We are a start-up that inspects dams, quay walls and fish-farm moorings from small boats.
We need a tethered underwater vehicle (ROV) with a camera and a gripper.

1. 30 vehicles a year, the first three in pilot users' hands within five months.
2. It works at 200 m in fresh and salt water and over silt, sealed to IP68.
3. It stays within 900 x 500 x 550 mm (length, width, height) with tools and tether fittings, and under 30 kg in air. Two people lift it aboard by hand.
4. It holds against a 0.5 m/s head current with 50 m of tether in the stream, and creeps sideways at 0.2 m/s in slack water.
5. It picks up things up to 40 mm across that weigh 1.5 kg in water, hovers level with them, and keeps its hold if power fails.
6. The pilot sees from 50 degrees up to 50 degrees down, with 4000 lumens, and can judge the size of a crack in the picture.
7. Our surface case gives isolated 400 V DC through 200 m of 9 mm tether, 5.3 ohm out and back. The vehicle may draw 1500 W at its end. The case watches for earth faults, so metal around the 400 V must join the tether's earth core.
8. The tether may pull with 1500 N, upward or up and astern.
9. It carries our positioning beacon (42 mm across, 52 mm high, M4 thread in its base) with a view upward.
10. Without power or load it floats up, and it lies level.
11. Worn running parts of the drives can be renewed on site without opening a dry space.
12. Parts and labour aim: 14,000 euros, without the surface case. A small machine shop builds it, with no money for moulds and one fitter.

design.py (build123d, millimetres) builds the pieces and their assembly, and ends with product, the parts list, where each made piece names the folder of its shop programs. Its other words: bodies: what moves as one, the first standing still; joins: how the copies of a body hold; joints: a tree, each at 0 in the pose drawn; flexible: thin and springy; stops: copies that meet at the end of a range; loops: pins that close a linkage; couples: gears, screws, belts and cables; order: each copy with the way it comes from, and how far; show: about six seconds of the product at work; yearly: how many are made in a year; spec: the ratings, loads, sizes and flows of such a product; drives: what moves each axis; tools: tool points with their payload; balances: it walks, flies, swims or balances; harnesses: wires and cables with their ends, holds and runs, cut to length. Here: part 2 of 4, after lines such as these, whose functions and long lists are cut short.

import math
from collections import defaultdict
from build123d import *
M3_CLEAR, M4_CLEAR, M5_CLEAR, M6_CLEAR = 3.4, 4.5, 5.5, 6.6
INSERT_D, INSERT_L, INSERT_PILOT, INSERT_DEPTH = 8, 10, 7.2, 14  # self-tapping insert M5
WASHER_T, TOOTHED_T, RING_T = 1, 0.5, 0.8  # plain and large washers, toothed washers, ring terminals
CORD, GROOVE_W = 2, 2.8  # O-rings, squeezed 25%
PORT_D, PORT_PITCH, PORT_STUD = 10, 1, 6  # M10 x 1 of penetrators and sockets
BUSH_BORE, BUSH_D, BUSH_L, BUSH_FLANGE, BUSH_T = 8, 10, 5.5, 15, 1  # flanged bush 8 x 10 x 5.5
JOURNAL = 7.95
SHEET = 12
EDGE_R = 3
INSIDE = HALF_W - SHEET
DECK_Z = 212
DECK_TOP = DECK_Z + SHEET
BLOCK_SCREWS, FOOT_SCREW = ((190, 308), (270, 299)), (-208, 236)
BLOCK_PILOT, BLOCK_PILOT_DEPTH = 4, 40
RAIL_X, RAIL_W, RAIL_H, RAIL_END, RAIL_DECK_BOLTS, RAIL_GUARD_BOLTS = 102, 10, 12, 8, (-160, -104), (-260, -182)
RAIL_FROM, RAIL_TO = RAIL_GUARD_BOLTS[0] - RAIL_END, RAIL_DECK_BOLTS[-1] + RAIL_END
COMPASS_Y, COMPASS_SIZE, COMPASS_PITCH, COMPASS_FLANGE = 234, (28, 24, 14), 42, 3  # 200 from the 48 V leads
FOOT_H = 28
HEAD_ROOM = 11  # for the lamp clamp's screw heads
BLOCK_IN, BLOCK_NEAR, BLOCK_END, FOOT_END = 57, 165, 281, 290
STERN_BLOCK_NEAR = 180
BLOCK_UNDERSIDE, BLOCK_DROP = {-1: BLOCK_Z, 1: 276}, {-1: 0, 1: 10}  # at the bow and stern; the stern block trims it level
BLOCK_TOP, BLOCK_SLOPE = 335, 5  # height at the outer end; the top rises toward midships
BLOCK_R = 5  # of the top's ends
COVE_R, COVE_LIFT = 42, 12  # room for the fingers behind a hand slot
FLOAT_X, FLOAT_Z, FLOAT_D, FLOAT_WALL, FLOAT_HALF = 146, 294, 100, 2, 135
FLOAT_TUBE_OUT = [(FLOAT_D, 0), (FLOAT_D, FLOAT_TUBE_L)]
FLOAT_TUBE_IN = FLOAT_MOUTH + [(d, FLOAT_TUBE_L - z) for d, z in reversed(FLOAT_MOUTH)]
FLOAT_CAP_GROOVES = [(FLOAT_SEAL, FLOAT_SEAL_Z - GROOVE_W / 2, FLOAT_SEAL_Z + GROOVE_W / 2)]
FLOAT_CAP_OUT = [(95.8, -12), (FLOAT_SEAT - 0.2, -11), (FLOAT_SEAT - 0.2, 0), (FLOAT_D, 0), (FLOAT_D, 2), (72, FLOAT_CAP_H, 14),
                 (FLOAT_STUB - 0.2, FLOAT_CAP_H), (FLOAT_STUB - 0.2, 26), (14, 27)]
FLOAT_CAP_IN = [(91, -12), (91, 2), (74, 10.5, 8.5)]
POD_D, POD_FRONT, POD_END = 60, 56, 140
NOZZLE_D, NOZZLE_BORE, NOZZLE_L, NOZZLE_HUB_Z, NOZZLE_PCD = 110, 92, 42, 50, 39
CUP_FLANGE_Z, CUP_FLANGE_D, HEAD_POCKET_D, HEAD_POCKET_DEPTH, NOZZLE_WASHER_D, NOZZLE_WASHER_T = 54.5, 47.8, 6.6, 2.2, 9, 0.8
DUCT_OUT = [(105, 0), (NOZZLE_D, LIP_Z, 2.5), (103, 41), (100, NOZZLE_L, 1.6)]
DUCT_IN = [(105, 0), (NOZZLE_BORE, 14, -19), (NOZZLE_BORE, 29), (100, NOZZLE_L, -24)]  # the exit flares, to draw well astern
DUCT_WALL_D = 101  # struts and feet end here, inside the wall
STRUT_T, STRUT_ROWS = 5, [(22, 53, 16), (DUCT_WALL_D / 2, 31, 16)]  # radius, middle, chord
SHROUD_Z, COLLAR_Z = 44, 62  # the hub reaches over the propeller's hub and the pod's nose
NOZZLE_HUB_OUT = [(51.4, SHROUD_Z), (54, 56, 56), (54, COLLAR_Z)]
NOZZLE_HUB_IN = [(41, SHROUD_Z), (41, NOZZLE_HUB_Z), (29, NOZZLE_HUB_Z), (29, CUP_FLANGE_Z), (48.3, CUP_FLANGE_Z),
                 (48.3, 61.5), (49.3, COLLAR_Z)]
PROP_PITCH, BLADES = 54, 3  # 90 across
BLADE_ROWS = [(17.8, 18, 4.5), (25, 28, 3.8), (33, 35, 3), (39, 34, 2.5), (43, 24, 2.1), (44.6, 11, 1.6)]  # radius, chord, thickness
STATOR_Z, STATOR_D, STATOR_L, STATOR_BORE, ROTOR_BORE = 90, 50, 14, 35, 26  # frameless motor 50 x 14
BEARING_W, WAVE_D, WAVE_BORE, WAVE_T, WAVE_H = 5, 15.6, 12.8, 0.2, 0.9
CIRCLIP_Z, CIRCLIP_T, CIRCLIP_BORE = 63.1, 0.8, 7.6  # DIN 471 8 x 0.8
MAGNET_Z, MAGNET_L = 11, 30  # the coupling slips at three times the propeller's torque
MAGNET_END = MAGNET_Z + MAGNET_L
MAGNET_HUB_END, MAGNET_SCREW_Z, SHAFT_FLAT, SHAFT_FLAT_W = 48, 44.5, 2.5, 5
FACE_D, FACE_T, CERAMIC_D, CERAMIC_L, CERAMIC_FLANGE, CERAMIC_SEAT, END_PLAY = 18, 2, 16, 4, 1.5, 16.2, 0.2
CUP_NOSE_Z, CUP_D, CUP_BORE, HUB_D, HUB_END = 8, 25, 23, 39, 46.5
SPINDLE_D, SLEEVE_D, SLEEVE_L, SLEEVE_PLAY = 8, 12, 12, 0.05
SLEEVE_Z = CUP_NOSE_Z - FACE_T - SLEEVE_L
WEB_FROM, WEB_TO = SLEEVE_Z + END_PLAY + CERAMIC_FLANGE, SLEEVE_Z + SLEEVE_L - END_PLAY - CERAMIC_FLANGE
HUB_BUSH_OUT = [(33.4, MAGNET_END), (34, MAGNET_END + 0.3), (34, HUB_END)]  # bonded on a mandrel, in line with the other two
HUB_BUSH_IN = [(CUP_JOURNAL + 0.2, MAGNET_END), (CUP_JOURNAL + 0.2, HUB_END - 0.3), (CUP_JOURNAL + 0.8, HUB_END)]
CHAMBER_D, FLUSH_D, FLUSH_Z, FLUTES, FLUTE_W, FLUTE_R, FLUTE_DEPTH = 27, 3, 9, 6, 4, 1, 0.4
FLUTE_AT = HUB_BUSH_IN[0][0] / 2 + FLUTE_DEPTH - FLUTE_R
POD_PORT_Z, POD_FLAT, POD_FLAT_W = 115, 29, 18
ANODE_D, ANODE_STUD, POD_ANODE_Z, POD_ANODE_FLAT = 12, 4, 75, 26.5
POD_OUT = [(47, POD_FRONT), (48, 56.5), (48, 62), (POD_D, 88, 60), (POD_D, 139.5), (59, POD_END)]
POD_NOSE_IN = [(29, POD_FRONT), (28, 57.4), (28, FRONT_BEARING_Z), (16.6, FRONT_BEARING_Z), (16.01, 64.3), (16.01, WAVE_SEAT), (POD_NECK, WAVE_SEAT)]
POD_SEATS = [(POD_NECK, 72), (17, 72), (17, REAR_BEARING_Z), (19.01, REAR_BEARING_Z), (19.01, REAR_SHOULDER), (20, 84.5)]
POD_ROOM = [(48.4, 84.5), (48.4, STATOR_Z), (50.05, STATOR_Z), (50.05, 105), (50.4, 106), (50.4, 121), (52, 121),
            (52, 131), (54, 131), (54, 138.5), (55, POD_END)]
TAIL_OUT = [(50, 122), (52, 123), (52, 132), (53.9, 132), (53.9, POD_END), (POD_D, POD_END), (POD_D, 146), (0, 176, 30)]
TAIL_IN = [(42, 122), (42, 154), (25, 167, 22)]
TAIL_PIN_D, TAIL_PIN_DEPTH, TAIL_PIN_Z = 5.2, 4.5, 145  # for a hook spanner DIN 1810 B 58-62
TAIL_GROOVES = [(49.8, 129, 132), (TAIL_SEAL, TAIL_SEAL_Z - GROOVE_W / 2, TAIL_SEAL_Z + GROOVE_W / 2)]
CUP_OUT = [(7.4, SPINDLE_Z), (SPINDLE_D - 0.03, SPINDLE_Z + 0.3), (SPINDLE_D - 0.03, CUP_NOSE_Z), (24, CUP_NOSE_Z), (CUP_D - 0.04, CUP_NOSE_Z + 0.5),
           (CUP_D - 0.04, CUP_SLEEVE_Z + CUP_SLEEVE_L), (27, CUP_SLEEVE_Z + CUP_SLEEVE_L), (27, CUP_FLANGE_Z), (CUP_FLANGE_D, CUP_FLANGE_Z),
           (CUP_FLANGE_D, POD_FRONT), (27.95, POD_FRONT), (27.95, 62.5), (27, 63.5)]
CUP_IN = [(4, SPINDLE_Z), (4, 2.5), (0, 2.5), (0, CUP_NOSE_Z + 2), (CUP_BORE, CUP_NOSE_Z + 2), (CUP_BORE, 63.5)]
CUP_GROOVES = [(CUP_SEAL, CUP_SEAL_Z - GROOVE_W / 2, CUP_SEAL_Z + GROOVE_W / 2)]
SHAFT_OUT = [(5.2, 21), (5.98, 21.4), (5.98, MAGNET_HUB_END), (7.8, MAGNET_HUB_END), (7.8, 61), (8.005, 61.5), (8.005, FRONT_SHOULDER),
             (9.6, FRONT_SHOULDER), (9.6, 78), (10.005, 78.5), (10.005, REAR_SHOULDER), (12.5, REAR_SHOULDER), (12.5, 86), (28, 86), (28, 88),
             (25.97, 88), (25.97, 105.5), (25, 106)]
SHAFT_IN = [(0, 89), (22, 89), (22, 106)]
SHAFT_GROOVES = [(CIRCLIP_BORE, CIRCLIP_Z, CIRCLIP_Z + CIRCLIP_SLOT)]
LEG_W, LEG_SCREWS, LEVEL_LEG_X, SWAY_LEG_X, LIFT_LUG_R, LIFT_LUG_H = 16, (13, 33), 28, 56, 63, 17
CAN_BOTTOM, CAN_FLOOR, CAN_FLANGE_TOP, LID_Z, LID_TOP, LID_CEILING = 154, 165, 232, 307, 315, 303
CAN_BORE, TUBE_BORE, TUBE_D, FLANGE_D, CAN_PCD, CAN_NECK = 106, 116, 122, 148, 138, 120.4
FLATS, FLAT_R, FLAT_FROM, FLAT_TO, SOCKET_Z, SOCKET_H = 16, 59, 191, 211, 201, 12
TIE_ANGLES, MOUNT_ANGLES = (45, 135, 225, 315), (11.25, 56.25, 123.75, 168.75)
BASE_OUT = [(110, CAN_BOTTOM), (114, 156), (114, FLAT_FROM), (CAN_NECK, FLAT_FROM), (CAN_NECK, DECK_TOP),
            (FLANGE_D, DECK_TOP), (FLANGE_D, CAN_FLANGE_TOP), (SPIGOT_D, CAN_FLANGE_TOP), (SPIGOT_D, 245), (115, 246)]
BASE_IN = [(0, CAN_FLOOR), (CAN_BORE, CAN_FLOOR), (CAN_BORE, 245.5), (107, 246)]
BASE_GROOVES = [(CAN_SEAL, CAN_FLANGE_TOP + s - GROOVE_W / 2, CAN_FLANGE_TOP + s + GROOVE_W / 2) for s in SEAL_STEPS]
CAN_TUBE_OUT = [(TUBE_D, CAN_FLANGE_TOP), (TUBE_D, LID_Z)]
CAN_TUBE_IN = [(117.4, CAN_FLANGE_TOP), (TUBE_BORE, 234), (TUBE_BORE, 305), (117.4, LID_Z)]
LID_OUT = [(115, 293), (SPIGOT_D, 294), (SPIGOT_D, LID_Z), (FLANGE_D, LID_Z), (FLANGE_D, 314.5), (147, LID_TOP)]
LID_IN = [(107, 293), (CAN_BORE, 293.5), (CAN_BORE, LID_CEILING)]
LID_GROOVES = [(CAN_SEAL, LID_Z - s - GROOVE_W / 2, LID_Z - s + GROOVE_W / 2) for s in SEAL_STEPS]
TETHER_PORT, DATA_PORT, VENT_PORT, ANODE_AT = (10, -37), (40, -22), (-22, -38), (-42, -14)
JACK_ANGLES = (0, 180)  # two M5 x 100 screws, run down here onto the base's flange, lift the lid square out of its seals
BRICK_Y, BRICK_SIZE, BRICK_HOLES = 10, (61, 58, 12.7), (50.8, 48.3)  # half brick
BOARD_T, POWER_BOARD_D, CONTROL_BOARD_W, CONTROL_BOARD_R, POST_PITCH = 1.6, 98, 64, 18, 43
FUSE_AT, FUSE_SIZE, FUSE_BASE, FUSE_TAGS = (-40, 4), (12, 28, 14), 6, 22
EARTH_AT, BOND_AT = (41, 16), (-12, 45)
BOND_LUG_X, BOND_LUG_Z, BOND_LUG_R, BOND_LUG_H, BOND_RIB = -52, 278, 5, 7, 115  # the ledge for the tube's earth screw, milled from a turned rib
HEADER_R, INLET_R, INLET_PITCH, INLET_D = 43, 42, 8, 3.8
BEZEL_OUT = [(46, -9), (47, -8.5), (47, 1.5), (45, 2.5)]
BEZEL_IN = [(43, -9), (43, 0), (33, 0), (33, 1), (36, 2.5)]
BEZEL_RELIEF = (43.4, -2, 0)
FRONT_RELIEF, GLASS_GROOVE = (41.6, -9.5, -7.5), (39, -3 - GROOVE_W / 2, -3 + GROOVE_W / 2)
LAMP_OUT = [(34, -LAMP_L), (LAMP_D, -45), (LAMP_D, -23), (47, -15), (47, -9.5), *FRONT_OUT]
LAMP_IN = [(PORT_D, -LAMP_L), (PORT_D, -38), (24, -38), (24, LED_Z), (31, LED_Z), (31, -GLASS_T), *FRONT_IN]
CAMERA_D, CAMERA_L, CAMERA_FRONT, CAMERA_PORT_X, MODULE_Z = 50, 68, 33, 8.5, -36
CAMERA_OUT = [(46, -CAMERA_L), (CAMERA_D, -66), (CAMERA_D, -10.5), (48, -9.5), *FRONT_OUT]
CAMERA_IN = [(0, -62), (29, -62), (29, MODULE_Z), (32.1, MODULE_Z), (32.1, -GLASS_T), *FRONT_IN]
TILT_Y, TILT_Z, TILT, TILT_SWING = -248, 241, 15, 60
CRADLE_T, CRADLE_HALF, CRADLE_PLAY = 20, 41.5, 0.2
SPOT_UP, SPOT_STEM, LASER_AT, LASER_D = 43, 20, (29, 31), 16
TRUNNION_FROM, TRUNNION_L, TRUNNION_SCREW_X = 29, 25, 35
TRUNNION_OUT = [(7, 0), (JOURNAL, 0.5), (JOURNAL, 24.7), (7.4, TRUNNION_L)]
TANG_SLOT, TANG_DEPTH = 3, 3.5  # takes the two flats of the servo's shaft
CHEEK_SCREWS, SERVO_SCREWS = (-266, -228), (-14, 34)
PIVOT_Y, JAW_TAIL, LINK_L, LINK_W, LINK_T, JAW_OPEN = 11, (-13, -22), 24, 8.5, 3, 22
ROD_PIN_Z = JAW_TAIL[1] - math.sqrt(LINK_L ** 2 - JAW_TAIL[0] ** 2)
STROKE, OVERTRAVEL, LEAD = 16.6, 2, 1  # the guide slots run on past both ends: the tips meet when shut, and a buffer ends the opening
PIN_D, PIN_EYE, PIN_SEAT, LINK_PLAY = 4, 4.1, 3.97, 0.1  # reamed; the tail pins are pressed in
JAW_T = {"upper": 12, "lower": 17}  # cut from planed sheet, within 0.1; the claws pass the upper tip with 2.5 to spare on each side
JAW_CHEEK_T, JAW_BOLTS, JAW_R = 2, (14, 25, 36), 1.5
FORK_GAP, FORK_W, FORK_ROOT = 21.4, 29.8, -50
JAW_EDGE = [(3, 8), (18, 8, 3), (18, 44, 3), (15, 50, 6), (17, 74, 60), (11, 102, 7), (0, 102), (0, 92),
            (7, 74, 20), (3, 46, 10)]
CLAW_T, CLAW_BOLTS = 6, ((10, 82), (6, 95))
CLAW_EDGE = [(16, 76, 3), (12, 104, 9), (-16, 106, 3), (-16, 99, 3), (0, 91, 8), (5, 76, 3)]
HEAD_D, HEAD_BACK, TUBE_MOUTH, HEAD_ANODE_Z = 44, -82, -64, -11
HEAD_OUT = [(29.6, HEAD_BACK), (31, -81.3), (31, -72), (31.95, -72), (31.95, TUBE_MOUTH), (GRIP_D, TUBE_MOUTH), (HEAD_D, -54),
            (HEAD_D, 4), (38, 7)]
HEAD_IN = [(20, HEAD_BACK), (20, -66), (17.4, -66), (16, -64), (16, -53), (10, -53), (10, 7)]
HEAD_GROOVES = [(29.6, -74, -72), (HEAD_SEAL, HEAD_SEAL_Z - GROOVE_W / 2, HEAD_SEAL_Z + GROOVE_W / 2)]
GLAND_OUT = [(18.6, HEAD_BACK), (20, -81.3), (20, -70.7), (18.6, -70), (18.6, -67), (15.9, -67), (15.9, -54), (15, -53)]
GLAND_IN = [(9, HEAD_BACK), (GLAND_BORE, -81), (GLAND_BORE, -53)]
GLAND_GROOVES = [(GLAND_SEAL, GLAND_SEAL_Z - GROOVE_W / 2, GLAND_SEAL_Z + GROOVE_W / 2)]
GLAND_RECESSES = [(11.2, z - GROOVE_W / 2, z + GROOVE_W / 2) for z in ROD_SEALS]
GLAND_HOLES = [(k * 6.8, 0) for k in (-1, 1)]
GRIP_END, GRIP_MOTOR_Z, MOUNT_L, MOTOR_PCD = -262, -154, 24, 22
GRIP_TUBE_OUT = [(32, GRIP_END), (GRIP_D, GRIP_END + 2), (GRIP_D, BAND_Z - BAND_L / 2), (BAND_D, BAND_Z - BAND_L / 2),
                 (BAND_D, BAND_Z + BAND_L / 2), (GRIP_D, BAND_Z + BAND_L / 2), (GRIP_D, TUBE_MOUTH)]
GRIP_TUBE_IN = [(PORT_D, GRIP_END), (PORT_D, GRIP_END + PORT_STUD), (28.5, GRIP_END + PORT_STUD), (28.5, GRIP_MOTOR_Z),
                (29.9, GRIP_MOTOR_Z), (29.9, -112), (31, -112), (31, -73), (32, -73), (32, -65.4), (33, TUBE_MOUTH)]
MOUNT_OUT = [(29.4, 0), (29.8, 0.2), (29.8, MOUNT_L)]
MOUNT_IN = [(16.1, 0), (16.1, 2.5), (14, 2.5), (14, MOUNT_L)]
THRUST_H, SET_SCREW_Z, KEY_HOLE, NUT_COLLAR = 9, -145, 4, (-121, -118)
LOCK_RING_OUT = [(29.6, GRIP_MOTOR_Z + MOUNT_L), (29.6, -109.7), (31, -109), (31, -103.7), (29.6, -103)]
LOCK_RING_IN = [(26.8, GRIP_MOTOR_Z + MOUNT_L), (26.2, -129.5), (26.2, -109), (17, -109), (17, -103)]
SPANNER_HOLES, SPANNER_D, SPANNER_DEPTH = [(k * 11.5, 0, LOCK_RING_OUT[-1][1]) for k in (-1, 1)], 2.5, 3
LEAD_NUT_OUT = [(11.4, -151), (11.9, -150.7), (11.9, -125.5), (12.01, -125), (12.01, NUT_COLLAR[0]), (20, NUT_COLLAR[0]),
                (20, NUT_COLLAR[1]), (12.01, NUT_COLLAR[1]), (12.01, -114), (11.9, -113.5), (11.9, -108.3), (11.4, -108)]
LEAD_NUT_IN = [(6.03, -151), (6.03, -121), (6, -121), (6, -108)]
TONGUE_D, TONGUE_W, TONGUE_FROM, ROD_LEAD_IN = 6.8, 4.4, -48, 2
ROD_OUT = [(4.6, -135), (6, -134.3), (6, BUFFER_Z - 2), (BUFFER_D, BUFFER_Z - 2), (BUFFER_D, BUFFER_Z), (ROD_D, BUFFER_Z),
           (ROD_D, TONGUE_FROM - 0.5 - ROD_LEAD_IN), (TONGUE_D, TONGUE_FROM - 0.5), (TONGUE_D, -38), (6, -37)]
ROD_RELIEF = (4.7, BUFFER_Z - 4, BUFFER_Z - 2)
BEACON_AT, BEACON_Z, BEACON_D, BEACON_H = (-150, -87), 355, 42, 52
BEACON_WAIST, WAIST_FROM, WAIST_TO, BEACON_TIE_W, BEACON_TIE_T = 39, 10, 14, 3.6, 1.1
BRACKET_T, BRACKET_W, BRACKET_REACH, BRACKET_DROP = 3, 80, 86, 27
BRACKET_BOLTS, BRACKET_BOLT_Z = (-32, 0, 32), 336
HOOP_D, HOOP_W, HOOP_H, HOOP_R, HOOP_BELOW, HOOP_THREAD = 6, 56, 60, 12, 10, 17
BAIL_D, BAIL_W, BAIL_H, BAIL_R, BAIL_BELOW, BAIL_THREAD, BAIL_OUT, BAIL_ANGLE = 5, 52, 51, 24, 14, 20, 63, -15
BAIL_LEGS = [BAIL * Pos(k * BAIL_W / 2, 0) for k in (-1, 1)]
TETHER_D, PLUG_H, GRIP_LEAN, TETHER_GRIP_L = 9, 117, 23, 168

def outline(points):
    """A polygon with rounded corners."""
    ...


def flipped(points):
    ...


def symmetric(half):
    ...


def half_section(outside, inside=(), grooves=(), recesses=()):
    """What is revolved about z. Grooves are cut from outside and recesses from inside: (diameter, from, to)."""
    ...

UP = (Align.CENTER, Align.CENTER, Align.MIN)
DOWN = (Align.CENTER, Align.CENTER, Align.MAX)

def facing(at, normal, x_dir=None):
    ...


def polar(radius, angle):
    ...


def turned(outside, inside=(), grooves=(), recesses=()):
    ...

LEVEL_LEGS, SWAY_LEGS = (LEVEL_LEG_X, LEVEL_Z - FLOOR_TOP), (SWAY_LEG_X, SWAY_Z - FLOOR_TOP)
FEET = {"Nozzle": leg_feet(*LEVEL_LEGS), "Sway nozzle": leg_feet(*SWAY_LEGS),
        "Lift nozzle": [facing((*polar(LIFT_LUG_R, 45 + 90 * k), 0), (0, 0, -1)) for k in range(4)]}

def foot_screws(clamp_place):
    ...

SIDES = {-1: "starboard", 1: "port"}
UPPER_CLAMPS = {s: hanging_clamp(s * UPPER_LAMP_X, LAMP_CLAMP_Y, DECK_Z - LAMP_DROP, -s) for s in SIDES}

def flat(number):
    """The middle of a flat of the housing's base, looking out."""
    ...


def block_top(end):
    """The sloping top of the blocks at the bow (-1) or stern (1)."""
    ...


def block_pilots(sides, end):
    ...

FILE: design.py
def block_shape(near, end):
    """As (y, z)."""
    low, top = BLOCK_UNDERSIDE[end], BLOCK_TOP - BLOCK_DROP[end]
    rise = (BLOCK_END - near) * math.tan(math.radians(BLOCK_SLOPE))
    return outline([(end * near, low), (end * BLOCK_END, low), (end * BLOCK_END, top, BLOCK_R), (end * near, top + rise, BLOCK_R)])


def foam_block(x0, x1, near, end):
    sides = [s for s in SIDES if s * INSIDE in (x0, x1)]
    with BuildPart() as block:
        extrude(Plane.YZ.offset(x0) * block_shape(near, end), x1 - x0)
        if -1 not in sides:
            fillet(block.faces().sort_by(Axis.X)[0].edges(), EDGE_R)
        with Locations(*[block_top(end) * Pos(s * INSIDE, 0, COVE_LIFT + BLOCK_DROP[end]) for s in sides]):
            Cylinder(COVE_R, BLOCK_END, rotation=(90, 0, 0), mode=Mode.SUBTRACT)
        with Locations(*block_pilots(sides, end)):
            Hole(BLOCK_PILOT / 2, BLOCK_PILOT_DEPTH)
    return block.part


def make_port_block():
    return foam_block(BLOCK_IN, INSIDE, BLOCK_NEAR, -1)


def make_starboard_block():
    with BuildPart() as block:
        add(mirror(make_port_block(), Plane.YZ, mode=Mode.PRIVATE))
    return block.part


def make_stern_block():
    return foam_block(-INSIDE, INSIDE, STERN_BLOCK_NEAR, 1)


def foot_pilot(side):
    return facing((side * INSIDE, FOOT_SCREW[0], FOOT_SCREW[1] - DECK_TOP), (side, 0, 0))


# the port foot has a slot for the rail, the starboard one a bay for rail and servo
BAY_X, BAY_END, SLOT_X = RAIL_X + RAIL_W / 2 + 2, RAIL_FROM - 4, RAIL_X - RAIL_W / 2 - 2
FOOT_BAYS = {1: [(SLOT_X, BAY_END, 5), (SLOT_X, -BLOCK_NEAR), (BLOCK_IN, -BLOCK_NEAR, 4)], -1: [(BLOCK_IN, BAY_END)]}


def foot_shape(side):
    points = [(BLOCK_IN, -FOOT_END, 4), (INSIDE, -FOOT_END), (INSIDE, -BLOCK_NEAR), (BAY_X, -BLOCK_NEAR), (BAY_X, BAY_END, 5), *FOOT_BAYS[side]]
    return outline(points if side > 0 else flipped(points))


def block_foot(side):
    with BuildPart() as foot:
        extrude(foot_shape(side), FOOT_H)
        fillet(foot.edges().filter_by(Plane.XY), EDGE_R)
        with Locations(*foot_screws(UPPER_CLAMPS[side])):
            Hole(HEAD_ROOM / 2)
        with Locations(foot_pilot(side)):
            Hole(BLOCK_PILOT / 2, BLOCK_PILOT_DEPTH)
    return foot.part


def make_port_foot():
    return block_foot(1)


def make_starboard_foot():
    return block_foot(-1)


def make_float_tube():
    return turned(FLOAT_TUBE_OUT, FLOAT_TUBE_IN)


def make_float_cap():
    return turned(FLOAT_CAP_OUT, FLOAT_CAP_IN, FLOAT_CAP_GROOVES)


def make_float_strap():
    with BuildPart() as strap:
        Cylinder(FLOAT_D / 2 + 1.3, 4.8)
        with Locations((FLOAT_D / 2 + 2.6, 0)):
            Box(5.6, 8, 7.9)
        Hole(FLOAT_D / 2)
    return strap.part


# ================================================================ thruster
NOZZLE_HOLES, CUP_HOLES = ([polar(NOZZLE_PCD / 2, first + 90 * k) for k in range(4)] for first in (0, 45))
POD_THREAD = 7.5
POD_ANODE = facing((POD_ANODE_FLAT, 0, POD_ANODE_Z), (1, 0, 0), (0, 0, 1))
TAIL_PIN_HOLES = [facing((0, k * POD_D / 2, TAIL_PIN_Z), (0, k, 0)) for k in (-1, 1)]


def make_pod():
    with BuildPart() as pod:
        revolve(half_section(POD_OUT, POD_NOSE_IN + POD_SEATS + POD_ROOM), Axis.Z)
        with Locations(*[(x, y, POD_FRONT) for x, y in NOZZLE_HOLES + CUP_HOLES]):
            Hole(3 / 2, POD_THREAD)
        with Locations(facing((POD_FLAT, 0, POD_PORT_Z), (1, 0, 0), (0, 0, 1))):
            Box(POD_FLAT_W, POD_D, 5, align=UP, mode=Mode.SUBTRACT)
            Hole(PORT_D / 2, 8)
        with Locations(POD_ANODE):
            Box(ANODE_D + 2, POD_D, 5, align=UP, mode=Mode.SUBTRACT)
            Hole(4 / 2, POD_THREAD)
    return pod.part


def make_tail_cap():
    with BuildPart() as cap:
        revolve(half_section(TAIL_OUT, TAIL_IN, TAIL_GROOVES), Axis.Z)
        with Locations(*TAIL_PIN_HOLES):
            Hole(TAIL_PIN_D / 2, TAIL_PIN_DEPTH)
    return cap.part


def make_barrier_cup():
    with BuildPart() as cup:
        revolve(half_section(CUP_OUT, CUP_IN, CUP_GROOVES), Axis.Z)
        with Locations(*NOZZLE_HOLES, *CUP_HOLES):
            Hole(M3_CLEAR / 2)
    return cup.part


def make_rotor_shaft():
    with BuildPart() as shaft:
        revolve(half_section(SHAFT_OUT, SHAFT_IN, SHAFT_GROOVES), Axis.Z)
        with Locations(facing((SHAFT_FLAT, 0, MAGNET_SCREW_Z), (1, 0, 0), (0, 0, 1))):
            Box(SHAFT_FLAT_W, 6, 2, align=UP, mode=Mode.SUBTRACT)
    return shaft.part


def make_magnet_rotor():
    with BuildPart() as rotor:
        revolve(half_section([(22, MAGNET_Z), (22, MAGNET_END), (14, MAGNET_END), (14, MAGNET_HUB_END)],
                             [(6, MAGNET_Z), (6, MAGNET_HUB_END)]), Axis.Z)
        with Locations(facing((7, 0, MAGNET_SCREW_Z), (1, 0, 0))):
            Hole(3 / 2, 7)
    return rotor.part


def make_ceramic_bush():
    return turned([(CERAMIC_D - 0.6, -CERAMIC_L), (CERAMIC_D, 0.3 - CERAMIC_L), (CERAMIC_D, 0), (FACE_D, 0), (FACE_D, CERAMIC_FLANGE)],
                  [(SLEEVE_D, -CERAMIC_L), (SLEEVE_D, CERAMIC_FLANGE)])


def shaft_sleeve(bore, d, length):
    return turned([(d - 0.6, 0), (d, 0.3), (d, length - 0.3), (d - 0.6, length)], [(bore, 0), (bore, length)])


def make_hub_bush():
    with BuildPart() as bush:
        revolve(half_section(HUB_BUSH_OUT, HUB_BUSH_IN), Axis.Z)
        with BuildSketch(Plane.XY.offset(MAGNET_END)):
            with PolarLocations(FLUTE_AT, FLUTES):
                SlotOverall(FLUTE_W, 2 * FLUTE_R, 90)
        extrude(amount=HUB_END - MAGNET_END, mode=Mode.SUBTRACT)
    return bush.part


def ducted(feet, holes, mouth=Pos()):
    """The duct on its feet, and four streamlined struts to the hub that carries the pod."""
    with BuildPart() as nozzle:
        add(feet)
        Hole(DUCT_WALL_D / 2)
        revolve(mouth * half_section(DUCT_OUT, DUCT_IN), Axis.Z)
        with BuildPart(mode=Mode.PRIVATE) as strut:
            for radius, middle, chord in STRUT_ROWS:
                with BuildSketch(Plane.YZ.offset(radius)):
                    with Locations((0, middle)):
                        Ellipse(STRUT_T / 2, chord / 2)
            loft()
        with PolarLocations(0, 4, 45):
            add(strut.part)
        revolve(half_section(NOZZLE_HUB_OUT), Axis.Z)
        revolve(half_section(NOZZLE_HUB_IN), Axis.Z, mode=Mode.SUBTRACT)
        with Locations(*[facing((x, y, SHROUD_Z), (0, 0, -1)) for x, y in NOZZLE_HOLES]):
            CounterBoreHole(M3_CLEAR / 2, NOZZLE_WASHER_D / 2 + 0.25, NOZZLE_HUB_Z - SHROUD_Z, POD_FRONT - SHROUD_Z)
        with Locations(*[(x, y, CUP_FLANGE_Z) for x, y in CUP_HOLES]):
            Cylinder(HEAD_POCKET_D / 2, HEAD_POCKET_DEPTH, align=DOWN, mode=Mode.SUBTRACT)
        with Locations(*holes):
            Hole(INSERT_PILOT / 2, INSERT_DEPTH)
    return nozzle.part


def legs(x, drop):
    with BuildPart() as pair:
        with BuildSketch(Plane.XZ):
            with Locations(*[(k * x, sum(LEG_SCREWS) / 2) for k in (-1, 1)]):
                SlotCenterToCenter(LEG_SCREWS[1] - LEG_SCREWS[0], LEG_W, 90)
        extrude(amount=drop)
    return pair.part


def make_nozzle():
    return ducted(legs(*LEVEL_LEGS), FEET["Nozzle"])


def make_sway_nozzle():
    return ducted(legs(*SWAY_LEGS), FEET["Sway nozzle"])


def make_lift_nozzle():
    with BuildPart() as lugs:
        with BuildSketch():
            with PolarLocations(0, 2, 45, 180):
                SlotCenterToCenter(2 * LIFT_LUG_R, LEG_W)
        extrude(amount=LIFT_LUG_H)
    return ducted(lugs.part, FEET["Lift nozzle"], mouth=Pos(0, 0, NOZZLE_L) * Rot(180, 0, 0))


def make_left_propeller():
    nose = SLEEVE_Z - FACE_T
    hub_out = [(24, nose), (HUB_D, 7, 19), (HUB_D, HUB_END)]
    hub_in = [(FACE_D + 2, nose), (FACE_D + 2, WEB_FROM), (CERAMIC_SEAT, WEB_FROM), (CERAMIC_SEAT, WEB_TO), (CHAMBER_D, WEB_TO),
              (CHAMBER_D, MAGNET_Z), (34.3, MAGNET_Z), (34.3, HUB_END - 0.5), (35, HUB_END)]
    with BuildPart() as prop:
        with BuildPart(mode=Mode.PRIVATE) as blade:
            for radius, chord, thickness in BLADE_ROWS:
                with BuildSketch(Plane.YZ.offset(radius)):
                    with Locations((0, NOZZLE_L / 2)):
                        Ellipse(chord / 2, thickness / 2, -math.degrees(math.atan(PROP_PITCH / (2 * math.pi * radius))))
            loft()
        revolve(half_section(hub_out, hub_in), Axis.Z)
        with Locations((0, 0, FLUSH_Z)), PolarLocations(HUB_D / 2, BLADES, 30):
            Cylinder(FLUSH_D / 2, HUB_D / 2, rotation=(0, 90, 0), mode=Mode.SUBTRACT)
        with PolarLocations(0, BLADES, 60):
            add(blade.part)
    return prop.part


def make_right_propeller():
    with BuildPart() as prop:
        add(mirror(make_left_propeller(), Plane.XZ, mode=Mode.PRIVATE))
    return prop.part

def make_stator():
    with BuildPart() as stack:
        Cylinder(STATOR_D / 2, STATOR_L, align=UP)
        Hole(STATOR_BORE / 2)
        with PolarLocations(STATOR_BORE / 2, 18):
            Box(2.4, 1.2, STATOR_L, align=UP, mode=Mode.SUBTRACT)
    return stack.part


def make_windings():
    with BuildPart() as windings:
        with Locations((0, 0, -2), (0, 0, STATOR_L + 2)):
            Cylinder(23.4, 4)
        Hole(18.8)
        ends = windings.edges().filter_by(GeomType.CIRCLE).group_by(Axis.Z)
        chamfer(ends[0] + ends[-1], 1.2)
    return windings.part


def make_motor_rotor():
    with BuildPart() as rotor:
        with Locations((0, 0, STATOR_L / 2)):
            Cylinder(16.9, STATOR_L + 4)
            with PolarLocations(16.9, 20):
                Box(4.3, 0.5, STATOR_L + 4, mode=Mode.SUBTRACT)
        Hole(ROTOR_BORE / 2)
    return rotor.part


def make_circlip():
    inner, lug, gap, lug_w = CIRCLIP_BORE / 2, 3.2, 1.8, 2.4
    with BuildPart() as clip:
        with BuildSketch():
            with Locations((0, 0.3)):
                Circle(5)
            with Locations((0, -inner)):
                Rectangle(gap + 2 * lug_w, 2 * lug)
            Circle(inner + lug, mode=Mode.INTERSECT)
            Circle(inner, mode=Mode.SUBTRACT)
            Rectangle(gap, inner + 2 * lug, align=DOWN[1:], mode=Mode.SUBTRACT)
            with Locations((0, -5.4)), GridLocations(gap + lug_w, 0, 2, 1):
                Circle(0.6, mode=Mode.SUBTRACT)
        extrude(amount=CIRCLIP_T)
    return clip.part


def make_wave_washer():
    """Three waves, at its working height."""
    wave = (WAVE_H - WAVE_T) / 2
    rims = [Edge.make_spline([(*polar(d / 2, a), wave + wave * math.cos(math.radians(3 * a))) for a in range(0, 360, 10)], periodic=True)
            for d in (WAVE_BORE, WAVE_D)]
    with BuildPart() as washer:
        extrude(Face.make_surface_from_curves(*rims), amount=WAVE_T, dir=(0, 0, 1))
    return washer.part


def make_bush():
    """Drawn as pressed in; it is sold 0.1 over its H7 seat. Its flange is shut in wherever it is used."""
    return turned([(9.2, BUSH_T - BUSH_L), (BUSH_D, -3.7), (BUSH_D, 0), (BUSH_FLANGE, 0), (BUSH_FLANGE, BUSH_T)],
                  [(BUSH_BORE, BUSH_T - BUSH_L), (BUSH_BORE, BUSH_T)])


# ================================================================ electronics housing
POSTS = [(i * POST_PITCH / 2, j * POST_PITCH / 2) for i in (-1, 1) for j in (-1, 1)]
BRICK_SCREWS = [(i * BRICK_HOLES[0] / 2, BRICK_Y + j * BRICK_HOLES[1] / 2) for i in (-1, 1) for j in (-1, 1)]
BLIND_THREAD = 7
LID_HOLES = [polar(CAN_PCD / 2, a) for a in TIE_ANGLES]
JACK_HOLES = [polar(CAN_PCD / 2, a) for a in JACK_ANGLES]


def make_housing_base():
    with BuildPart() as base:
        revolve(half_section(BASE_OUT, BASE_IN, BASE_GROOVES), Axis.Z)
        with Locations(*[flat(k) for k in range(FLATS)]):
            Box(30, FLAT_TO - FLAT_FROM, 5, align=UP, mode=Mode.SUBTRACT)
            Hole(PORT_D / 2, 8)
        with Locations(*[(*polar(CAN_PCD / 2, a), CAN_FLANGE_TOP) for a in TIE_ANGLES + MOUNT_ANGLES]):
            Hole(5 / 2, 10)
        with Locations(*[(x, y, CAN_FLOOR) for x, y in POSTS]):
            Hole(3 / 2, BLIND_THREAD)
    return base.part


def rib_opening(spare=0):
    """What the mill takes out of the tube's rib."""
    with BuildSketch(mode=Mode.PRIVATE) as shape:
        Circle(BOND_RIB / 2 - spare)
        with Locations((BOND_LUG_X + BOND_LUG_R + spare, 0)):
            Rectangle(BOND_RIB, BOND_RIB, align=(Align.MAX, Align.CENTER), mode=Mode.SUBTRACT)
        fillet(shape.vertices(), 12 - spare)
    return shape.sketch


def make_housing_tube():
    with BuildPart() as tube:
        revolve(half_section(CAN_TUBE_OUT, CAN_TUBE_IN), Axis.Z)
        with BuildSketch(Plane.XY.offset(BOND_LUG_Z)):
            Circle(TUBE_BORE / 2)
            add(rib_opening(), mode=Mode.SUBTRACT)
            with Locations((BOND_LUG_X, 0)):
                Circle(4 / 2, mode=Mode.SUBTRACT)
        extrude(amount=-BOND_LUG_H)
    return tube.part


def make_housing_lid():
    with BuildPart() as lid:
        revolve(half_section(LID_OUT, LID_IN, LID_GROOVES), Axis.Z)
        with Locations(Pos(0, 0, LID_TOP)):
            with Locations(*LID_HOLES):
                Hole(M5_CLEAR / 2, 10)
            with Locations(*JACK_HOLES):
                Hole(5 / 2, 10)
            for at, d, depth in ((TETHER_PORT, 20, 13), (DATA_PORT, PORT_D, 13), (VENT_PORT, PORT_D, 13), (ANODE_AT, 4, BLIND_THREAD)):
                with Locations(at):
                    Hole(d / 2, depth)
        with Locations(*BAIL_LEGS):
            Hole(M5_CLEAR / 2, 10)
        with Locations(*[(x, y, LID_CEILING) for x, y in [*BRICK_SCREWS, FUSE_AT]]):
            Hole(3 / 2, BLIND_THREAD)
        with Locations((*EARTH_AT, LID_CEILING), (*BOND_AT, LID_CEILING)):
            Hole(4 / 2, BLIND_THREAD)
    return lid.part


def make_power_board():
    with BuildPart() as board:
        Cylinder(POWER_BOARD_D / 2, BOARD_T, align=UP)
        with Locations((0, INLET_R)), GridLocations(INLET_PITCH, 0, 2, 1):
            Hole(INLET_D / 2)
        with Locations(*POSTS):
            Hole(3.2 / 2)
    return board.part


def make_control_board():
    with BuildPart() as board:
        Box(CONTROL_BOARD_W, CONTROL_BOARD_W, BOARD_T, align=UP)
        fillet(board.edges().filter_by(Axis.Z), CONTROL_BOARD_R)
        with Locations(*POSTS):
            Hole(3.2 / 2)
    return board.part


def slab(size):
    with BuildPart() as piece:
        Box(*size, align=DOWN)
    return piece.part


def make_converter():
    """Its base plate lies on z = 0."""
    with BuildPart() as brick:
        Box(*BRICK_SIZE, align=DOWN)
        fillet(brick.edges().filter_by(Axis.Z), 2)
        with GridLocations(*BRICK_HOLES, 2, 2):
            Hole(M3_CLEAR / 2)
            with Locations((0, 0, -10)):
                Cylinder(3.2, 5, align=DOWN, mode=Mode.SUBTRACT)
    return brick.part


def make_fuse_holder():
    """Its base lies on z = 0."""
    with BuildPart() as holder:
        Box(*FUSE_SIZE, align=DOWN)
        fillet(holder.edges().filter_by(Axis.Z), 2)
        with Locations(facing((0, 0, -FUSE_SIZE[2]), (0, 0, -1))):
            CounterBoreHole(M3_CLEAR / 2, 3.2, FUSE_SIZE[2] - FUSE_BASE)
    return holder.part


def port_fitting(body, bore=()):
    """An M10 x 1 stud under a hexagon with its own face seal."""
    with BuildPart() as fitting:
        with BuildSketch():
            RegularPolygon(6.5, 6, major_radius=False)
        extrude(amount=4)
        revolve(half_section([(9, -PORT_STUD), (PORT_D, -5.5), (PORT_D, 4), *body], bore), Axis.Z)
    return fitting.part


PENETRATOR_H, ELBOW_H, ELBOW_REACH = 14, 9, 14


def make_penetrator():
    return port_fitting([(11, 4), (11, 9), (8, PENETRATOR_H)])


def make_elbow():
    with BuildPart() as elbow:
        add(port_fitting([(12, 4), (12, 13), (10, 14)]))
        with Locations(facing((0, 0, ELBOW_H), (1, 0, 0))):
            Cylinder(3.8, ELBOW_REACH, align=UP)
    return elbow.part


def make_socket():
    return port_fitting([(11, 4), (11, SOCKET_H)], [(0, 5), (8, 5), (8, SOCKET_H)])


def make_depth_sensor():
    return port_fitting([(11, 4), (11, 8)], [(0, 5), (4, 5), (4, 8)])


def make_vent_plug():
    return port_fitting([(8, 4), (8, 6), (12, 6), (12, 11), (10, 12)])


def make_tether_socket():
    with BuildPart() as socket:
        with BuildSketch():
            RegularPolygon(13.5, 6, major_radius=False)
        extrude(amount=7)
        revolve(half_section([(18.5, -12), (20, -11), (20, 7), (24, 7), (24, 21), (22, 22)]), Axis.Z)
    return socket.part


BRANCH = Pos(0, 0, 64) * Rot(0, 130, 0)
BRANCH_L = 44


def make_tether_plug():
    with BuildPart() as plug:
        revolve(half_section([(32, 7), (34, 8), (34, 36), (30, 38), (32, 62), (30, 80), (22, 86), (20, 100),
                              (17, PLUG_H - 2), (13, PLUG_H)], [(24, 7), (24, 23)]), Axis.Z)
        with Locations(BRANCH):
            Cone(12, 5, BRANCH_L, align=UP)
        with Locations((0, 0, 22)), PolarLocations(18, 10, 18):
            Cylinder(2, 22, mode=Mode.SUBTRACT)
    return plug.part


GRIP_FOOT, SEIZING_TOP, ROPE_D, ROPE_LOOP_R, ROPE_LOOP_Z = 24, 72, 6, 14, 16.9
GRIP_TAIL = Rot(0, 0, 20) * Pos(12, 0, 39) * Rot(0, 155, 0)  # the tether runs on through the seizing, and leaves it beside the shackle
# Above the seizing, the tether and the grip's rope run side by side to the whipping that joins them: x, z, diameter
WHIPPING_Z = 148
GRIP_STRANDS = [[(-10, SEIZING_TOP, TETHER_D), (-4.2, WHIPPING_Z, TETHER_D)], [(9, SEIZING_TOP, 12), (9, 108, 12), (5, WHIPPING_Z, 7)]]
SHACKLE = facing((0, 0, ROPE_LOOP_Z), (1, 0, 0), (0, 0, -1))  # it lets the tether lead any way


def make_tether_grip():
    """The seizing round the tether, along z from the lug's eye; the shackle passes through its foot."""
    with BuildPart() as grip:
        revolve(half_section([(10, GRIP_FOOT), (14, 26), (14, 35), (30, 41), (33, 54), (32, SEIZING_TOP)]), Axis.Z)
        for strand in GRIP_STRANDS:
            for x, z, d in strand:
                with BuildSketch(Plane.XY.offset(z)):
                    with Locations((x, 0)):
                        Circle(d / 2)
            loft(ruled=True)
        revolve(half_section([(18, WHIPPING_Z), (11, TETHER_GRIP_L)]), Axis.Z)
        with Locations(SHACKLE):
            Torus(ROPE_LOOP_R, ROPE_D / 2, mode=Mode.SUBTRACT)
    return grip.part


def make_soft_shackle():
    with BuildPart() as shackle:
        Torus(ROPE_LOOP_R, ROPE_D / 2)
    return shackle.part


def make_anode():
    return turned([(3.2, -6), (4, -5.6), (4, 0), (22, 0), (22, 6), (16, 9)])


def make_small_anode():
    with BuildPart() as anode:
        revolve(half_section([(3.2, -ANODE_STUD), (4, 0.4 - ANODE_STUD), (4, 0), (ANODE_D, 0), (ANODE_D, 5), (6, 8, 3)]), Axis.Z)
        with Locations((0, 0, 2)), GridLocations(0, 10 + 2, 1, 2):
            Box(ANODE_D, 2, 6, align=UP, mode=Mode.SUBTRACT)
    return anode.part


def make_compass():
    """Its base lies on z = 0."""
    with BuildPart() as compass:
        Box(*COMPASS_SIZE, align=DOWN)
        Box(COMPASS_PITCH + 12, COMPASS_SIZE[1], COMPASS_FLANGE, align=DOWN)
        with GridLocations(COMPASS_PITCH, 0, 2, 1):
            Hole(M5_CLEAR / 2)
    return compass.part


# ================================================================ lamps and camera
def make_lamp_body():
    return turned(LAMP_OUT, LAMP_IN, [FRONT_RELIEF], [GLASS_GROOVE])


def make_bezel():
    return turned(BEZEL_OUT, BEZEL_IN, recesses=[BEZEL_RELIEF])


def make_led():
    return turned([(30.8, 0), (30.8, 2), (14, 2), (14, 3)])


def make_reflector():
    return turned([(30.8, 2), (30.8, 12)], [(15, 2), (29, 12)])


def make_camera_body():
    with BuildPart() as body:
        revolve(half_section(CAMERA_OUT, CAMERA_IN, [FRONT_RELIEF], [GLASS_GROOVE]), Axis.Z)
        with Locations(*[(s * CAMERA_PORT_X, 0, -CAMERA_L) for s in SIDES]):
            Hole(PORT_D / 2, 8)
    return body.part


def make_camera_module():
    return turned([(32, 0), (32, 12), (18, 12), (18, 18), (14, 18), (14, 24), (17, 24), (17, 28), (10, 28), (0, 29.2, 11)])


CRADLE_EDGE = [(20, -33, 20), (33, -14, 4), (CRADLE_HALF, -10), (CRADLE_HALF, 10), (39, 16, 4), (41, 45, 7), (17, 45, 4), (14, 59, 6)]
# place, outward direction and thread; each wall is two diameters thick
CRADLE_SET_SCREWS = [((0, -33), (0, -1), 4), ((0, 59), (0, 1), 3), *[((s * LASER_AT[0], 45), (0, 1), 3) for s in SIDES]]


def make_cradle():
    with BuildPart() as cradle:
        extrude(outline(symmetric(CRADLE_EDGE)), CRADLE_T / 2, both=True)
        Hole((CAMERA_D + CRADLE_PLAY) / 2)
        with Locations((0, SPOT_UP)):
            Hole((SPOT_STEM + CRADLE_PLAY) / 2)
        with Locations(LASER_AT, *flipped([LASER_AT])):
            Hole((LASER_D + CRADLE_PLAY) / 2)
        with Locations(*[facing((s * CRADLE_HALF, 0, 0), (s, 0, 0)) for s in SIDES]):
            Hole(BUSH_BORE / 2, CRADLE_HALF)
        with Locations(*[(s * TRUNNION_SCREW_X, 0, CRADLE_T / 2) for s in SIDES]):
            Hole(3 / 2, CRADLE_T / 2)
        for at, normal, d in CRADLE_SET_SCREWS:
            with Locations(facing((*at, 0), (*normal, 0))):
                Hole(d / 2, 2 * d + 1)
    return cradle.part


TRUNNION_FLAT, TRUNNION_FLAT_W = 3.5, 6


def make_trunnion():
    with BuildPart() as trunnion:
        revolve(half_section(TRUNNION_OUT), Axis.Z)
        with BuildSketch(Plane.YZ):
            with Locations((0, TRUNNION_L)):
                SlotCenterToCenter(2 * TANG_DEPTH, TANG_SLOT, 90)
        extrude(amount=JOURNAL, both=True, mode=Mode.SUBTRACT)
        with Locations(facing((TRUNNION_FLAT, 0, TRUNNION_SCREW_X - TRUNNION_FROM), (1, 0, 0), (0, 0, 1))):
            Box(TRUNNION_FLAT_W, BUSH_BORE, 2, align=UP, mode=Mode.SUBTRACT)
    return trunnion.part


def make_camera_cheek():
    with BuildPart() as cheek:
        extrude(outline([(-274, DECK_Z), (-206, DECK_Z), (-206, TILT_Z + 12, 6), (-274, TILT_Z + 12, 12)]), SHEET)
        with Locations((TILT_Y, TILT_Z)):
            Hole(BUSH_D / 2)
            with Locations(*[(y, 0) for y in SERVO_SCREWS]):
                Hole(3 / 2)
        with Locations(*[(y, DECK_Z + SHEET / 2) for y in CHEEK_SCREWS]):
            Hole(M5_CLEAR / 2)
    return cheek.part


def make_servo():
    """The mounting face lies on z = 0 and the output stands at the origin."""
    with BuildPart() as servo:
        with Locations((sum(SERVO_SCREWS) / 2, 0)):
            Box(40, 20, 38, align=DOWN)
            fillet(servo.edges().filter_by(Axis.Z), 2)
            Box(55, 18, 3, align=DOWN)
        with Locations(*[(x, 0) for x in SERVO_SCREWS]):
            Hole(M3_CLEAR / 2)
        Hole(6 / 2, 6)
    return servo.part


def make_servo_output():
    with BuildPart() as shaft:
        revolve(half_section([(5.9, -5.9), (5.9, 4.2), (5.3, 4.5)]), Axis.Z)
        with Locations((0, 0, 0.5)), GridLocations(0, TANG_SLOT - 0.04 + 3, 1, 2):
            Box(8, 3, 5, align=UP, mode=Mode.SUBTRACT)
    return shaft.part


def make_spot_head():
    return turned([(22, 20), (24, 21), (24, 27), (22, 27), (22, 29), (26, 30), (26, 49), (24, 50)], [(0, 49), (21, 49), (21, 50)])


SPOT_TAIL = -26


def make_spot_stem():
    return turned([(7, SPOT_TAIL), (SPOT_STEM, -10), (SPOT_STEM, 20)])


def make_laser():
    return turned([(14, -18), (LASER_D, -17), (LASER_D, 24), (19, 24), (19, 32), (17, 33)], [(0, 31), (11, 31), (13, 33)])


# ================================================================ gripper
GUIDE_W, GUIDE_L, GUIDE_Z = 4.2, STROKE + 2 * OVERTRAVEL, ROD_PIN_Z + STROKE / 2
HEAD_ANODE = facing((FORK_W / 2, 0, HEAD_ANODE_Z), (1, 0, 0))


def make_gripper_tube():
    return turned(GRIP_TUBE_OUT, GRIP_TUBE_IN)


def make_gripper_head():
    with BuildPart() as head:
        revolve(half_section(HEAD_OUT, HEAD_IN, HEAD_GROOVES), Axis.Z)
        with Locations((0, 0, FORK_ROOT)):
            Box(FORK_GAP, 60, 60, align=UP, mode=Mode.SUBTRACT)
            with GridLocations(FORK_W + 10, 0, 2, 1):
                Box(10, 60, 60, align=UP, mode=Mode.SUBTRACT)
        with BuildSketch(Plane.YZ):
            with GridLocations(2 * PIVOT_Y, 0, 2, 1):
                Circle(PIN_D / 2)
            with Locations((0, GUIDE_Z)):
                SlotCenterToCenter(GUIDE_L, GUIDE_W, 90)
        extrude(amount=FORK_W, both=True, mode=Mode.SUBTRACT)
        with Locations(HEAD_ANODE):
            Hole(4 / 2, FORK_W / 2)
    return head.part


def make_rod_gland():
    with BuildPart() as gland:
        revolve(half_section(GLAND_OUT, GLAND_IN, GLAND_GROOVES, GLAND_RECESSES), Axis.Z)
        with Locations(*[(x, y, HEAD_BACK) for x, y in GLAND_HOLES]):
            Hole(SPANNER_D / 2, SPANNER_DEPTH)
    return gland.part


MOTOR_SCREWS = [polar(MOTOR_PCD / 2, 45 + 90 * k) for k in range(4)]
MOUNT_SINK_D, MOUNT_SINK = 6.2, MOUNT_L - 8
KEY_WAY = facing((MOUNT_OUT[-1][0] / 2, 0, SET_SCREW_Z - GRIP_MOTOR_Z), (1, 0, 0))  # a key reaches the set screw here


def make_motor_mount():
    with BuildPart() as mount:
        revolve(half_section(MOUNT_OUT, MOUNT_IN), Axis.Z)
        with Locations(*[(x, y, MOUNT_L) for x, y in MOTOR_SCREWS]):
            CounterBoreHole(M3_CLEAR / 2, MOUNT_SINK_D / 2, MOUNT_SINK)
        with Locations(KEY_WAY):
            Hole(KEY_HOLE / 2, 10)
    return mount.part


def make_lock_ring():
    with BuildPart() as lock:
        revolve(half_section(LOCK_RING_OUT, LOCK_RING_IN), Axis.Z)
        with Locations(*SPANNER_HOLES):
            Hole(SPANNER_D / 2, SPANNER_DEPTH)
    return lock.part


def make_lead_nut():
    with BuildPart() as sleeve:
        revolve(half_section(LEAD_NUT_OUT, LEAD_NUT_IN), Axis.Z)
        with Locations(facing((0, 0, SET_SCREW_Z), (1, 0, 0))):
            Cylinder(3 / 2, 6, align=UP, mode=Mode.SUBTRACT)
    return sleeve.part


def make_push_rod():
    with BuildPart() as rod:
        revolve(half_section(ROD_OUT, grooves=[ROD_RELIEF]), Axis.Z)
        with Locations((0, 0, TONGUE_FROM)), GridLocations(TONGUE_W + 6, 0, 2, 1):
            Box(6, 14, 14, align=UP, mode=Mode.SUBTRACT)
        with Locations(facing((0, 0, ROD_PIN_Z), (1, 0, 0))):
            Hole(PIN_D / 2)
    return rod.part


def make_jaw_link():
    with BuildPart() as link:
        with BuildSketch():
            SlotCenterToCenter(LINK_L, LINK_W)
        extrude(amount=LINK_T)
        with GridLocations(LINK_L, 0, 2, 1):
            Hole(PIN_EYE / 2)
    return link.part


JAW_CHEEK_EDGE = [(5.5, 41, 2), (4.5, -1, 6), (-6, -14, 6), (-19.5, -19, 4), (-15, -28.5, 4), (3, -20, 12), (17.5, -3, 10), (16.5, 41, 2)]


def make_jaw_cheek():
    with BuildPart() as cheek:
        extrude(outline(JAW_CHEEK_EDGE), JAW_CHEEK_T)
        with Locations((PIVOT_Y, 0)):
            Hole(PIN_EYE / 2)
        with Locations(JAW_TAIL):
            Hole(PIN_SEAT / 2)
        with Locations(*[(PIVOT_Y, z) for z in JAW_BOLTS]):
            Hole(M3_CLEAR / 2)
    return cheek.part


def flat_finger(edge, thickness, holes):
    with BuildPart() as finger:
        extrude(outline(edge), thickness)
        fillet(finger.edges().filter_by(Plane.XY), JAW_R)
        with Locations(*holes):
            Hole(M3_CLEAR / 2)
    return finger.part


def make_upper_jaw():
    return flat_finger(JAW_EDGE, JAW_T["upper"], [(PIVOT_Y, z) for z in JAW_BOLTS])


def make_lower_jaw():
    return flat_finger(JAW_EDGE, JAW_T["lower"], [*[(PIVOT_Y, z) for z in JAW_BOLTS], *CLAW_BOLTS])


def make_claw():
    return flat_finger(CLAW_EDGE, CLAW_T, CLAW_BOLTS)


GEARBOX_L, GEAR_MOTOR_L, TERMINAL_X, TERMINAL_L = 27, 65, 9.1, 6


def make_gearbox():
    with BuildPart() as box:
        outside = [(27.2, -GEARBOX_L), (28, -26.6), (28, -0.4), (27.2, 0), (16, 0), (16, 2)]
        revolve(half_section(outside, [(0, -5), (6.2, -5), (6.2, 2)], [(27.2, -6, -5.5), (27.2, -25, -24.5)]), Axis.Z)
        with Locations(*MOTOR_SCREWS):
            Hole(3 / 2, 5)
    return box.part


def make_gear_motor():
    with BuildPart() as motor:
        revolve(half_section([(8.9, -67), (8.9, -GEAR_MOTOR_L), (26.1, -GEAR_MOTOR_L), (27.7, -64.2, 0.8), (27.7, -59.3),
                              (27.86, -59.3), (27.86, -36.5), (27.7, -36.5), (27.7, -GEARBOX_L)]), Axis.Z)
        with Locations(*[(s * TERMINAL_X, 0, -GEAR_MOTOR_L) for s in SIDES]):
            Box(0.5, 2.5, TERMINAL_L, align=DOWN)
    return motor.part


def make_gear_motor_shaft():
    with BuildPart() as shaft:
        revolve(half_section([(6, -5), (6, 15.6), (5.2, 16)]), Axis.Z)
        with Locations((5.5, 0, 4)):
            Box(6, 6, 12, align=UP, mode=Mode.SUBTRACT)
    return shaft.part


THRUST_BALL, THRUST_PCD, THRUST_WASHER_T = 4.762, 19, 3.19


def thrust_washer(bore, d):
    with BuildPart() as washer:
        Cylinder(d / 2, THRUST_WASHER_T, align=UP)
        Hole(bore / 2)
        with Locations((0, 0, THRUST_H / 2 + 0.075)):
            Torus(THRUST_PCD / 2, 0.52 * THRUST_BALL, mode=Mode.SUBTRACT)
    return washer.part


def make_thrust_balls():
    with BuildPart() as balls:
        Cylinder(THRUST_PCD / 2 + 0.58 * THRUST_BALL, 0.35 * THRUST_BALL)
        Cylinder(THRUST_PCD / 2 - 0.58 * THRUST_BALL, THRUST_H, mode=Mode.SUBTRACT)
        with PolarLocations(THRUST_PCD / 2, 11):
            Sphere(THRUST_BALL / 2)
    return Pos(0, 0, THRUST_H / 2) * balls.part


# ================================================================ beacon
def make_beacon_bracket():
    """An angle; its top lies on z = 0 and its back on x = 0."""
    t, centre = BRACKET_T, BEACON_AT[0] + INSIDE
    with BuildPart() as bracket:
        with BuildSketch(Plane.XZ):
            add(outline([(0, -BRACKET_DROP), (t, -BRACKET_DROP), (t, -t, t), (BRACKET_REACH, -t), (BRACKET_REACH, 0), (0, 0, 2 * t)]))
        extrude(amount=BRACKET_W / 2, both=True)
        extrude(outline([(y, x, *r) for x, y, *r in symmetric(BRACKET_PLAN)]), -BRACKET_DROP, mode=Mode.INTERSECT)
        with Locations((centre, 0)):
            Hole(M4_CLEAR / 2)
            with GridLocations(HOOP_W, 0, 2, 1):
                Hole(M6_CLEAR / 2)
        with Locations(*[facing((0, y, BRACKET_BOLT_Z - BEACON_Z), (1, 0, 0)) for y in BRACKET_BOLTS]):
            Hole(M5_CLEAR / 2)
    return bracket.part


BRACKET_PLAN = [(BRACKET_W / 2, 0), (BRACKET_W / 2, 16), (12, BRACKET_REACH, 6)]


HOOP_SIZE, BAIL_SIZE = (HOOP_D, HOOP_W, HOOP_H, HOOP_R, HOOP_BELOW), (BAIL_D, BAIL_W, BAIL_H, BAIL_R, BAIL_BELOW)


def bent_hoop(wire, width, height, radius, below):
    with BuildPart() as hoop:
        with BuildLine(Plane.XZ):
            FilletPolyline((-width / 2, -below), (-width / 2, height), (width / 2, height), (width / 2, -below), radius=radius)
        with BuildSketch(Plane((-width / 2, 0, -below))):
            Circle(wire / 2)
        sweep()
    return hoop.part


def make_beacon_hoop():
    return bent_hoop(*HOOP_SIZE)


def make_lid_bail():
    return bent_hoop(*BAIL_SIZE)


def make_beacon():
    return turned([(BEACON_D, 0), (BEACON_D, WAIST_FROM), (BEACON_WAIST, WAIST_FROM), (BEACON_WAIST, WAIST_TO), (BEACON_D, WAIST_TO),
                   (BEACON_D, 34), (39, 36), (39, BEACON_H - 4), (31, BEACON_H, 4)], [(4, 0), (4, 8)])


def make_beacon_tie():
    with BuildPart() as tie:
        with BuildSketch():
            Circle(BEACON_WAIST / 2 + BEACON_TIE_T)
            with Locations((0, BEACON_D / 2)):
                RectangleRounded(5, 3.6, 1)
            Circle(BEACON_WAIST / 2, mode=Mode.SUBTRACT)
        extrude(amount=BEACON_TIE_W)
    return tie.part


# ================================================================ standard parts
def screw(d, length, head, key=0, pointed=False):
    """With a hexagon socket of that key, or else a cross recess."""
    top, (tip, taper) = head[-1][1], (0.2, 0.8) if pointed else (0.76, 0.12)
    with BuildPart() as piece:
        revolve(half_section([(tip * d, -length), (d, taper * d - length), (d, 0), *head]), Axis.Z)
        with BuildSketch(Plane.XY.offset(top)):
            if key:
                RegularPolygon(key / 2, 6, major_radius=False)
            else:
                Rectangle(0.9 * d, 0.2 * d)
                Rectangle(0.2 * d, 0.9 * d)
        extrude(amount=-0.4 * d, mode=Mode.SUBTRACT)
    return piece.part


PAN_M5, PAN_M3 = [(9.5, 0), (9.5, 1.6), (5.7, 3.7, 4)], [(5.6, 0), (5.6, 1.1), (3.2, 2.4, 2.5)]
PAN_TAPPING, PAN_FRAME = [(10.4, 0), (10.4, 2.6), (7, 4.5, 4)], [(9.1, 0), (9.1, 2.3), (6.1, 4, 4)]
CAP_M3, CAP_M5 = [(5.5, 0), (5.5, 2.7), (5, 3)], [(8.5, 0), (8.5, 4.5), (7.7, 5)]
BUTTON_M3, BUTTON_M4 = [(5.7, 0), (5.7, 0.3), (2.4, 1.65, 3)], [(7.6, 0), (7.6, 0.4), (3.1, 2.2, 4)]
BUTTON_M5 = [(9.5, 0), (9.5, 0.5), (3.8, 2.75, 5)]
SHOULDER_L = 30


def make_shoulder_screw():
    with BuildPart() as piece:
        add(screw(3, SHOULDER_L + 6, [(7, 0), (7, 2.7), (6.4, 3)], 2))
        Cylinder(3.98 / 2, SHOULDER_L, align=DOWN)
    return piece.part


def nut(d, flats, height, collar=0):
    with BuildPart() as piece:
        with BuildSketch():
            RegularPolygon(flats / 2, 6, major_radius=False)
        extrude(amount=height)
        if collar:
            with Locations((0, 0, height)):
                Cone(0.47 * flats, 0.4 * flats, collar, align=UP)
        Hole(d / 2)
    return piece.part


def toothed_washer(bore, d):
    """Drawn as pressed flat."""
    with BuildPart() as piece:
        Cylinder(d / 2, TOOTHED_T, align=UP)
        Hole(bore / 2)
        with PolarLocations(d / 2, 8):
            Box(0.2 * d, 0.15 * d, TOOTHED_T, align=UP, mode=Mode.SUBTRACT)
    return piece.part


def pin(d, length):
    return turned([(0.8 * d, 0), (d, 0.3), (d, length - 0.3), (0.8 * d, length)])


def o_ring(bore):
    with BuildPart() as piece:
        Torus((bore + CORD) / 2, CORD / 2)
    return piece.part


def standoff(height):
    with BuildPart() as piece:
        with BuildSketch():
            RegularPolygon(5.5 / 2, 6, major_radius=False, rotation=30)
        extrude(amount=height)
        revolve(half_section([(2.4, -6), (3, -5.7), (3, -0.75), (2.35, -0.75), (2.35, 0)]), Axis.Z)
        with Locations((0, 0, height)):
            Hole(3 / 2, min(6, height - 1.5))
    return piece.part


# ================================================================ copies, in the order of assembly
PLACES, BODIES, JOINS, ORDER = defaultdict(list), defaultdict(list, frame=[]), [], []
JOINTS, DRIVES, LOOPS, COUPLES, STOPS = [], [], [], [], []
UNITS = defaultdict(dict)  # the copies that the wiring ends on
X, Y, Z = Vector(1, 0, 0), Vector(0, 1, 0), Vector(0, 0, 1)


def xyz(vector):
    return [round(v, 4) for v in vector]


def point(place, *at):
    return xyz((place * Pos(*at)).position if at else place.position)

def way(place, x=0, y=0, z=1):
    return ((place * Pos(x, y, z)).position - place.position).normalized()


def copy(piece, place, body=None):
    PLACES[piece].append(place)
    name = f"{piece}-{len(PLACES[piece])}"
    if body:
        BODIES[body].append(name)
    return name


def place_of(name):
    piece, _, number = name.rpartition("-")
    return PLACES[piece][int(number) - 1]
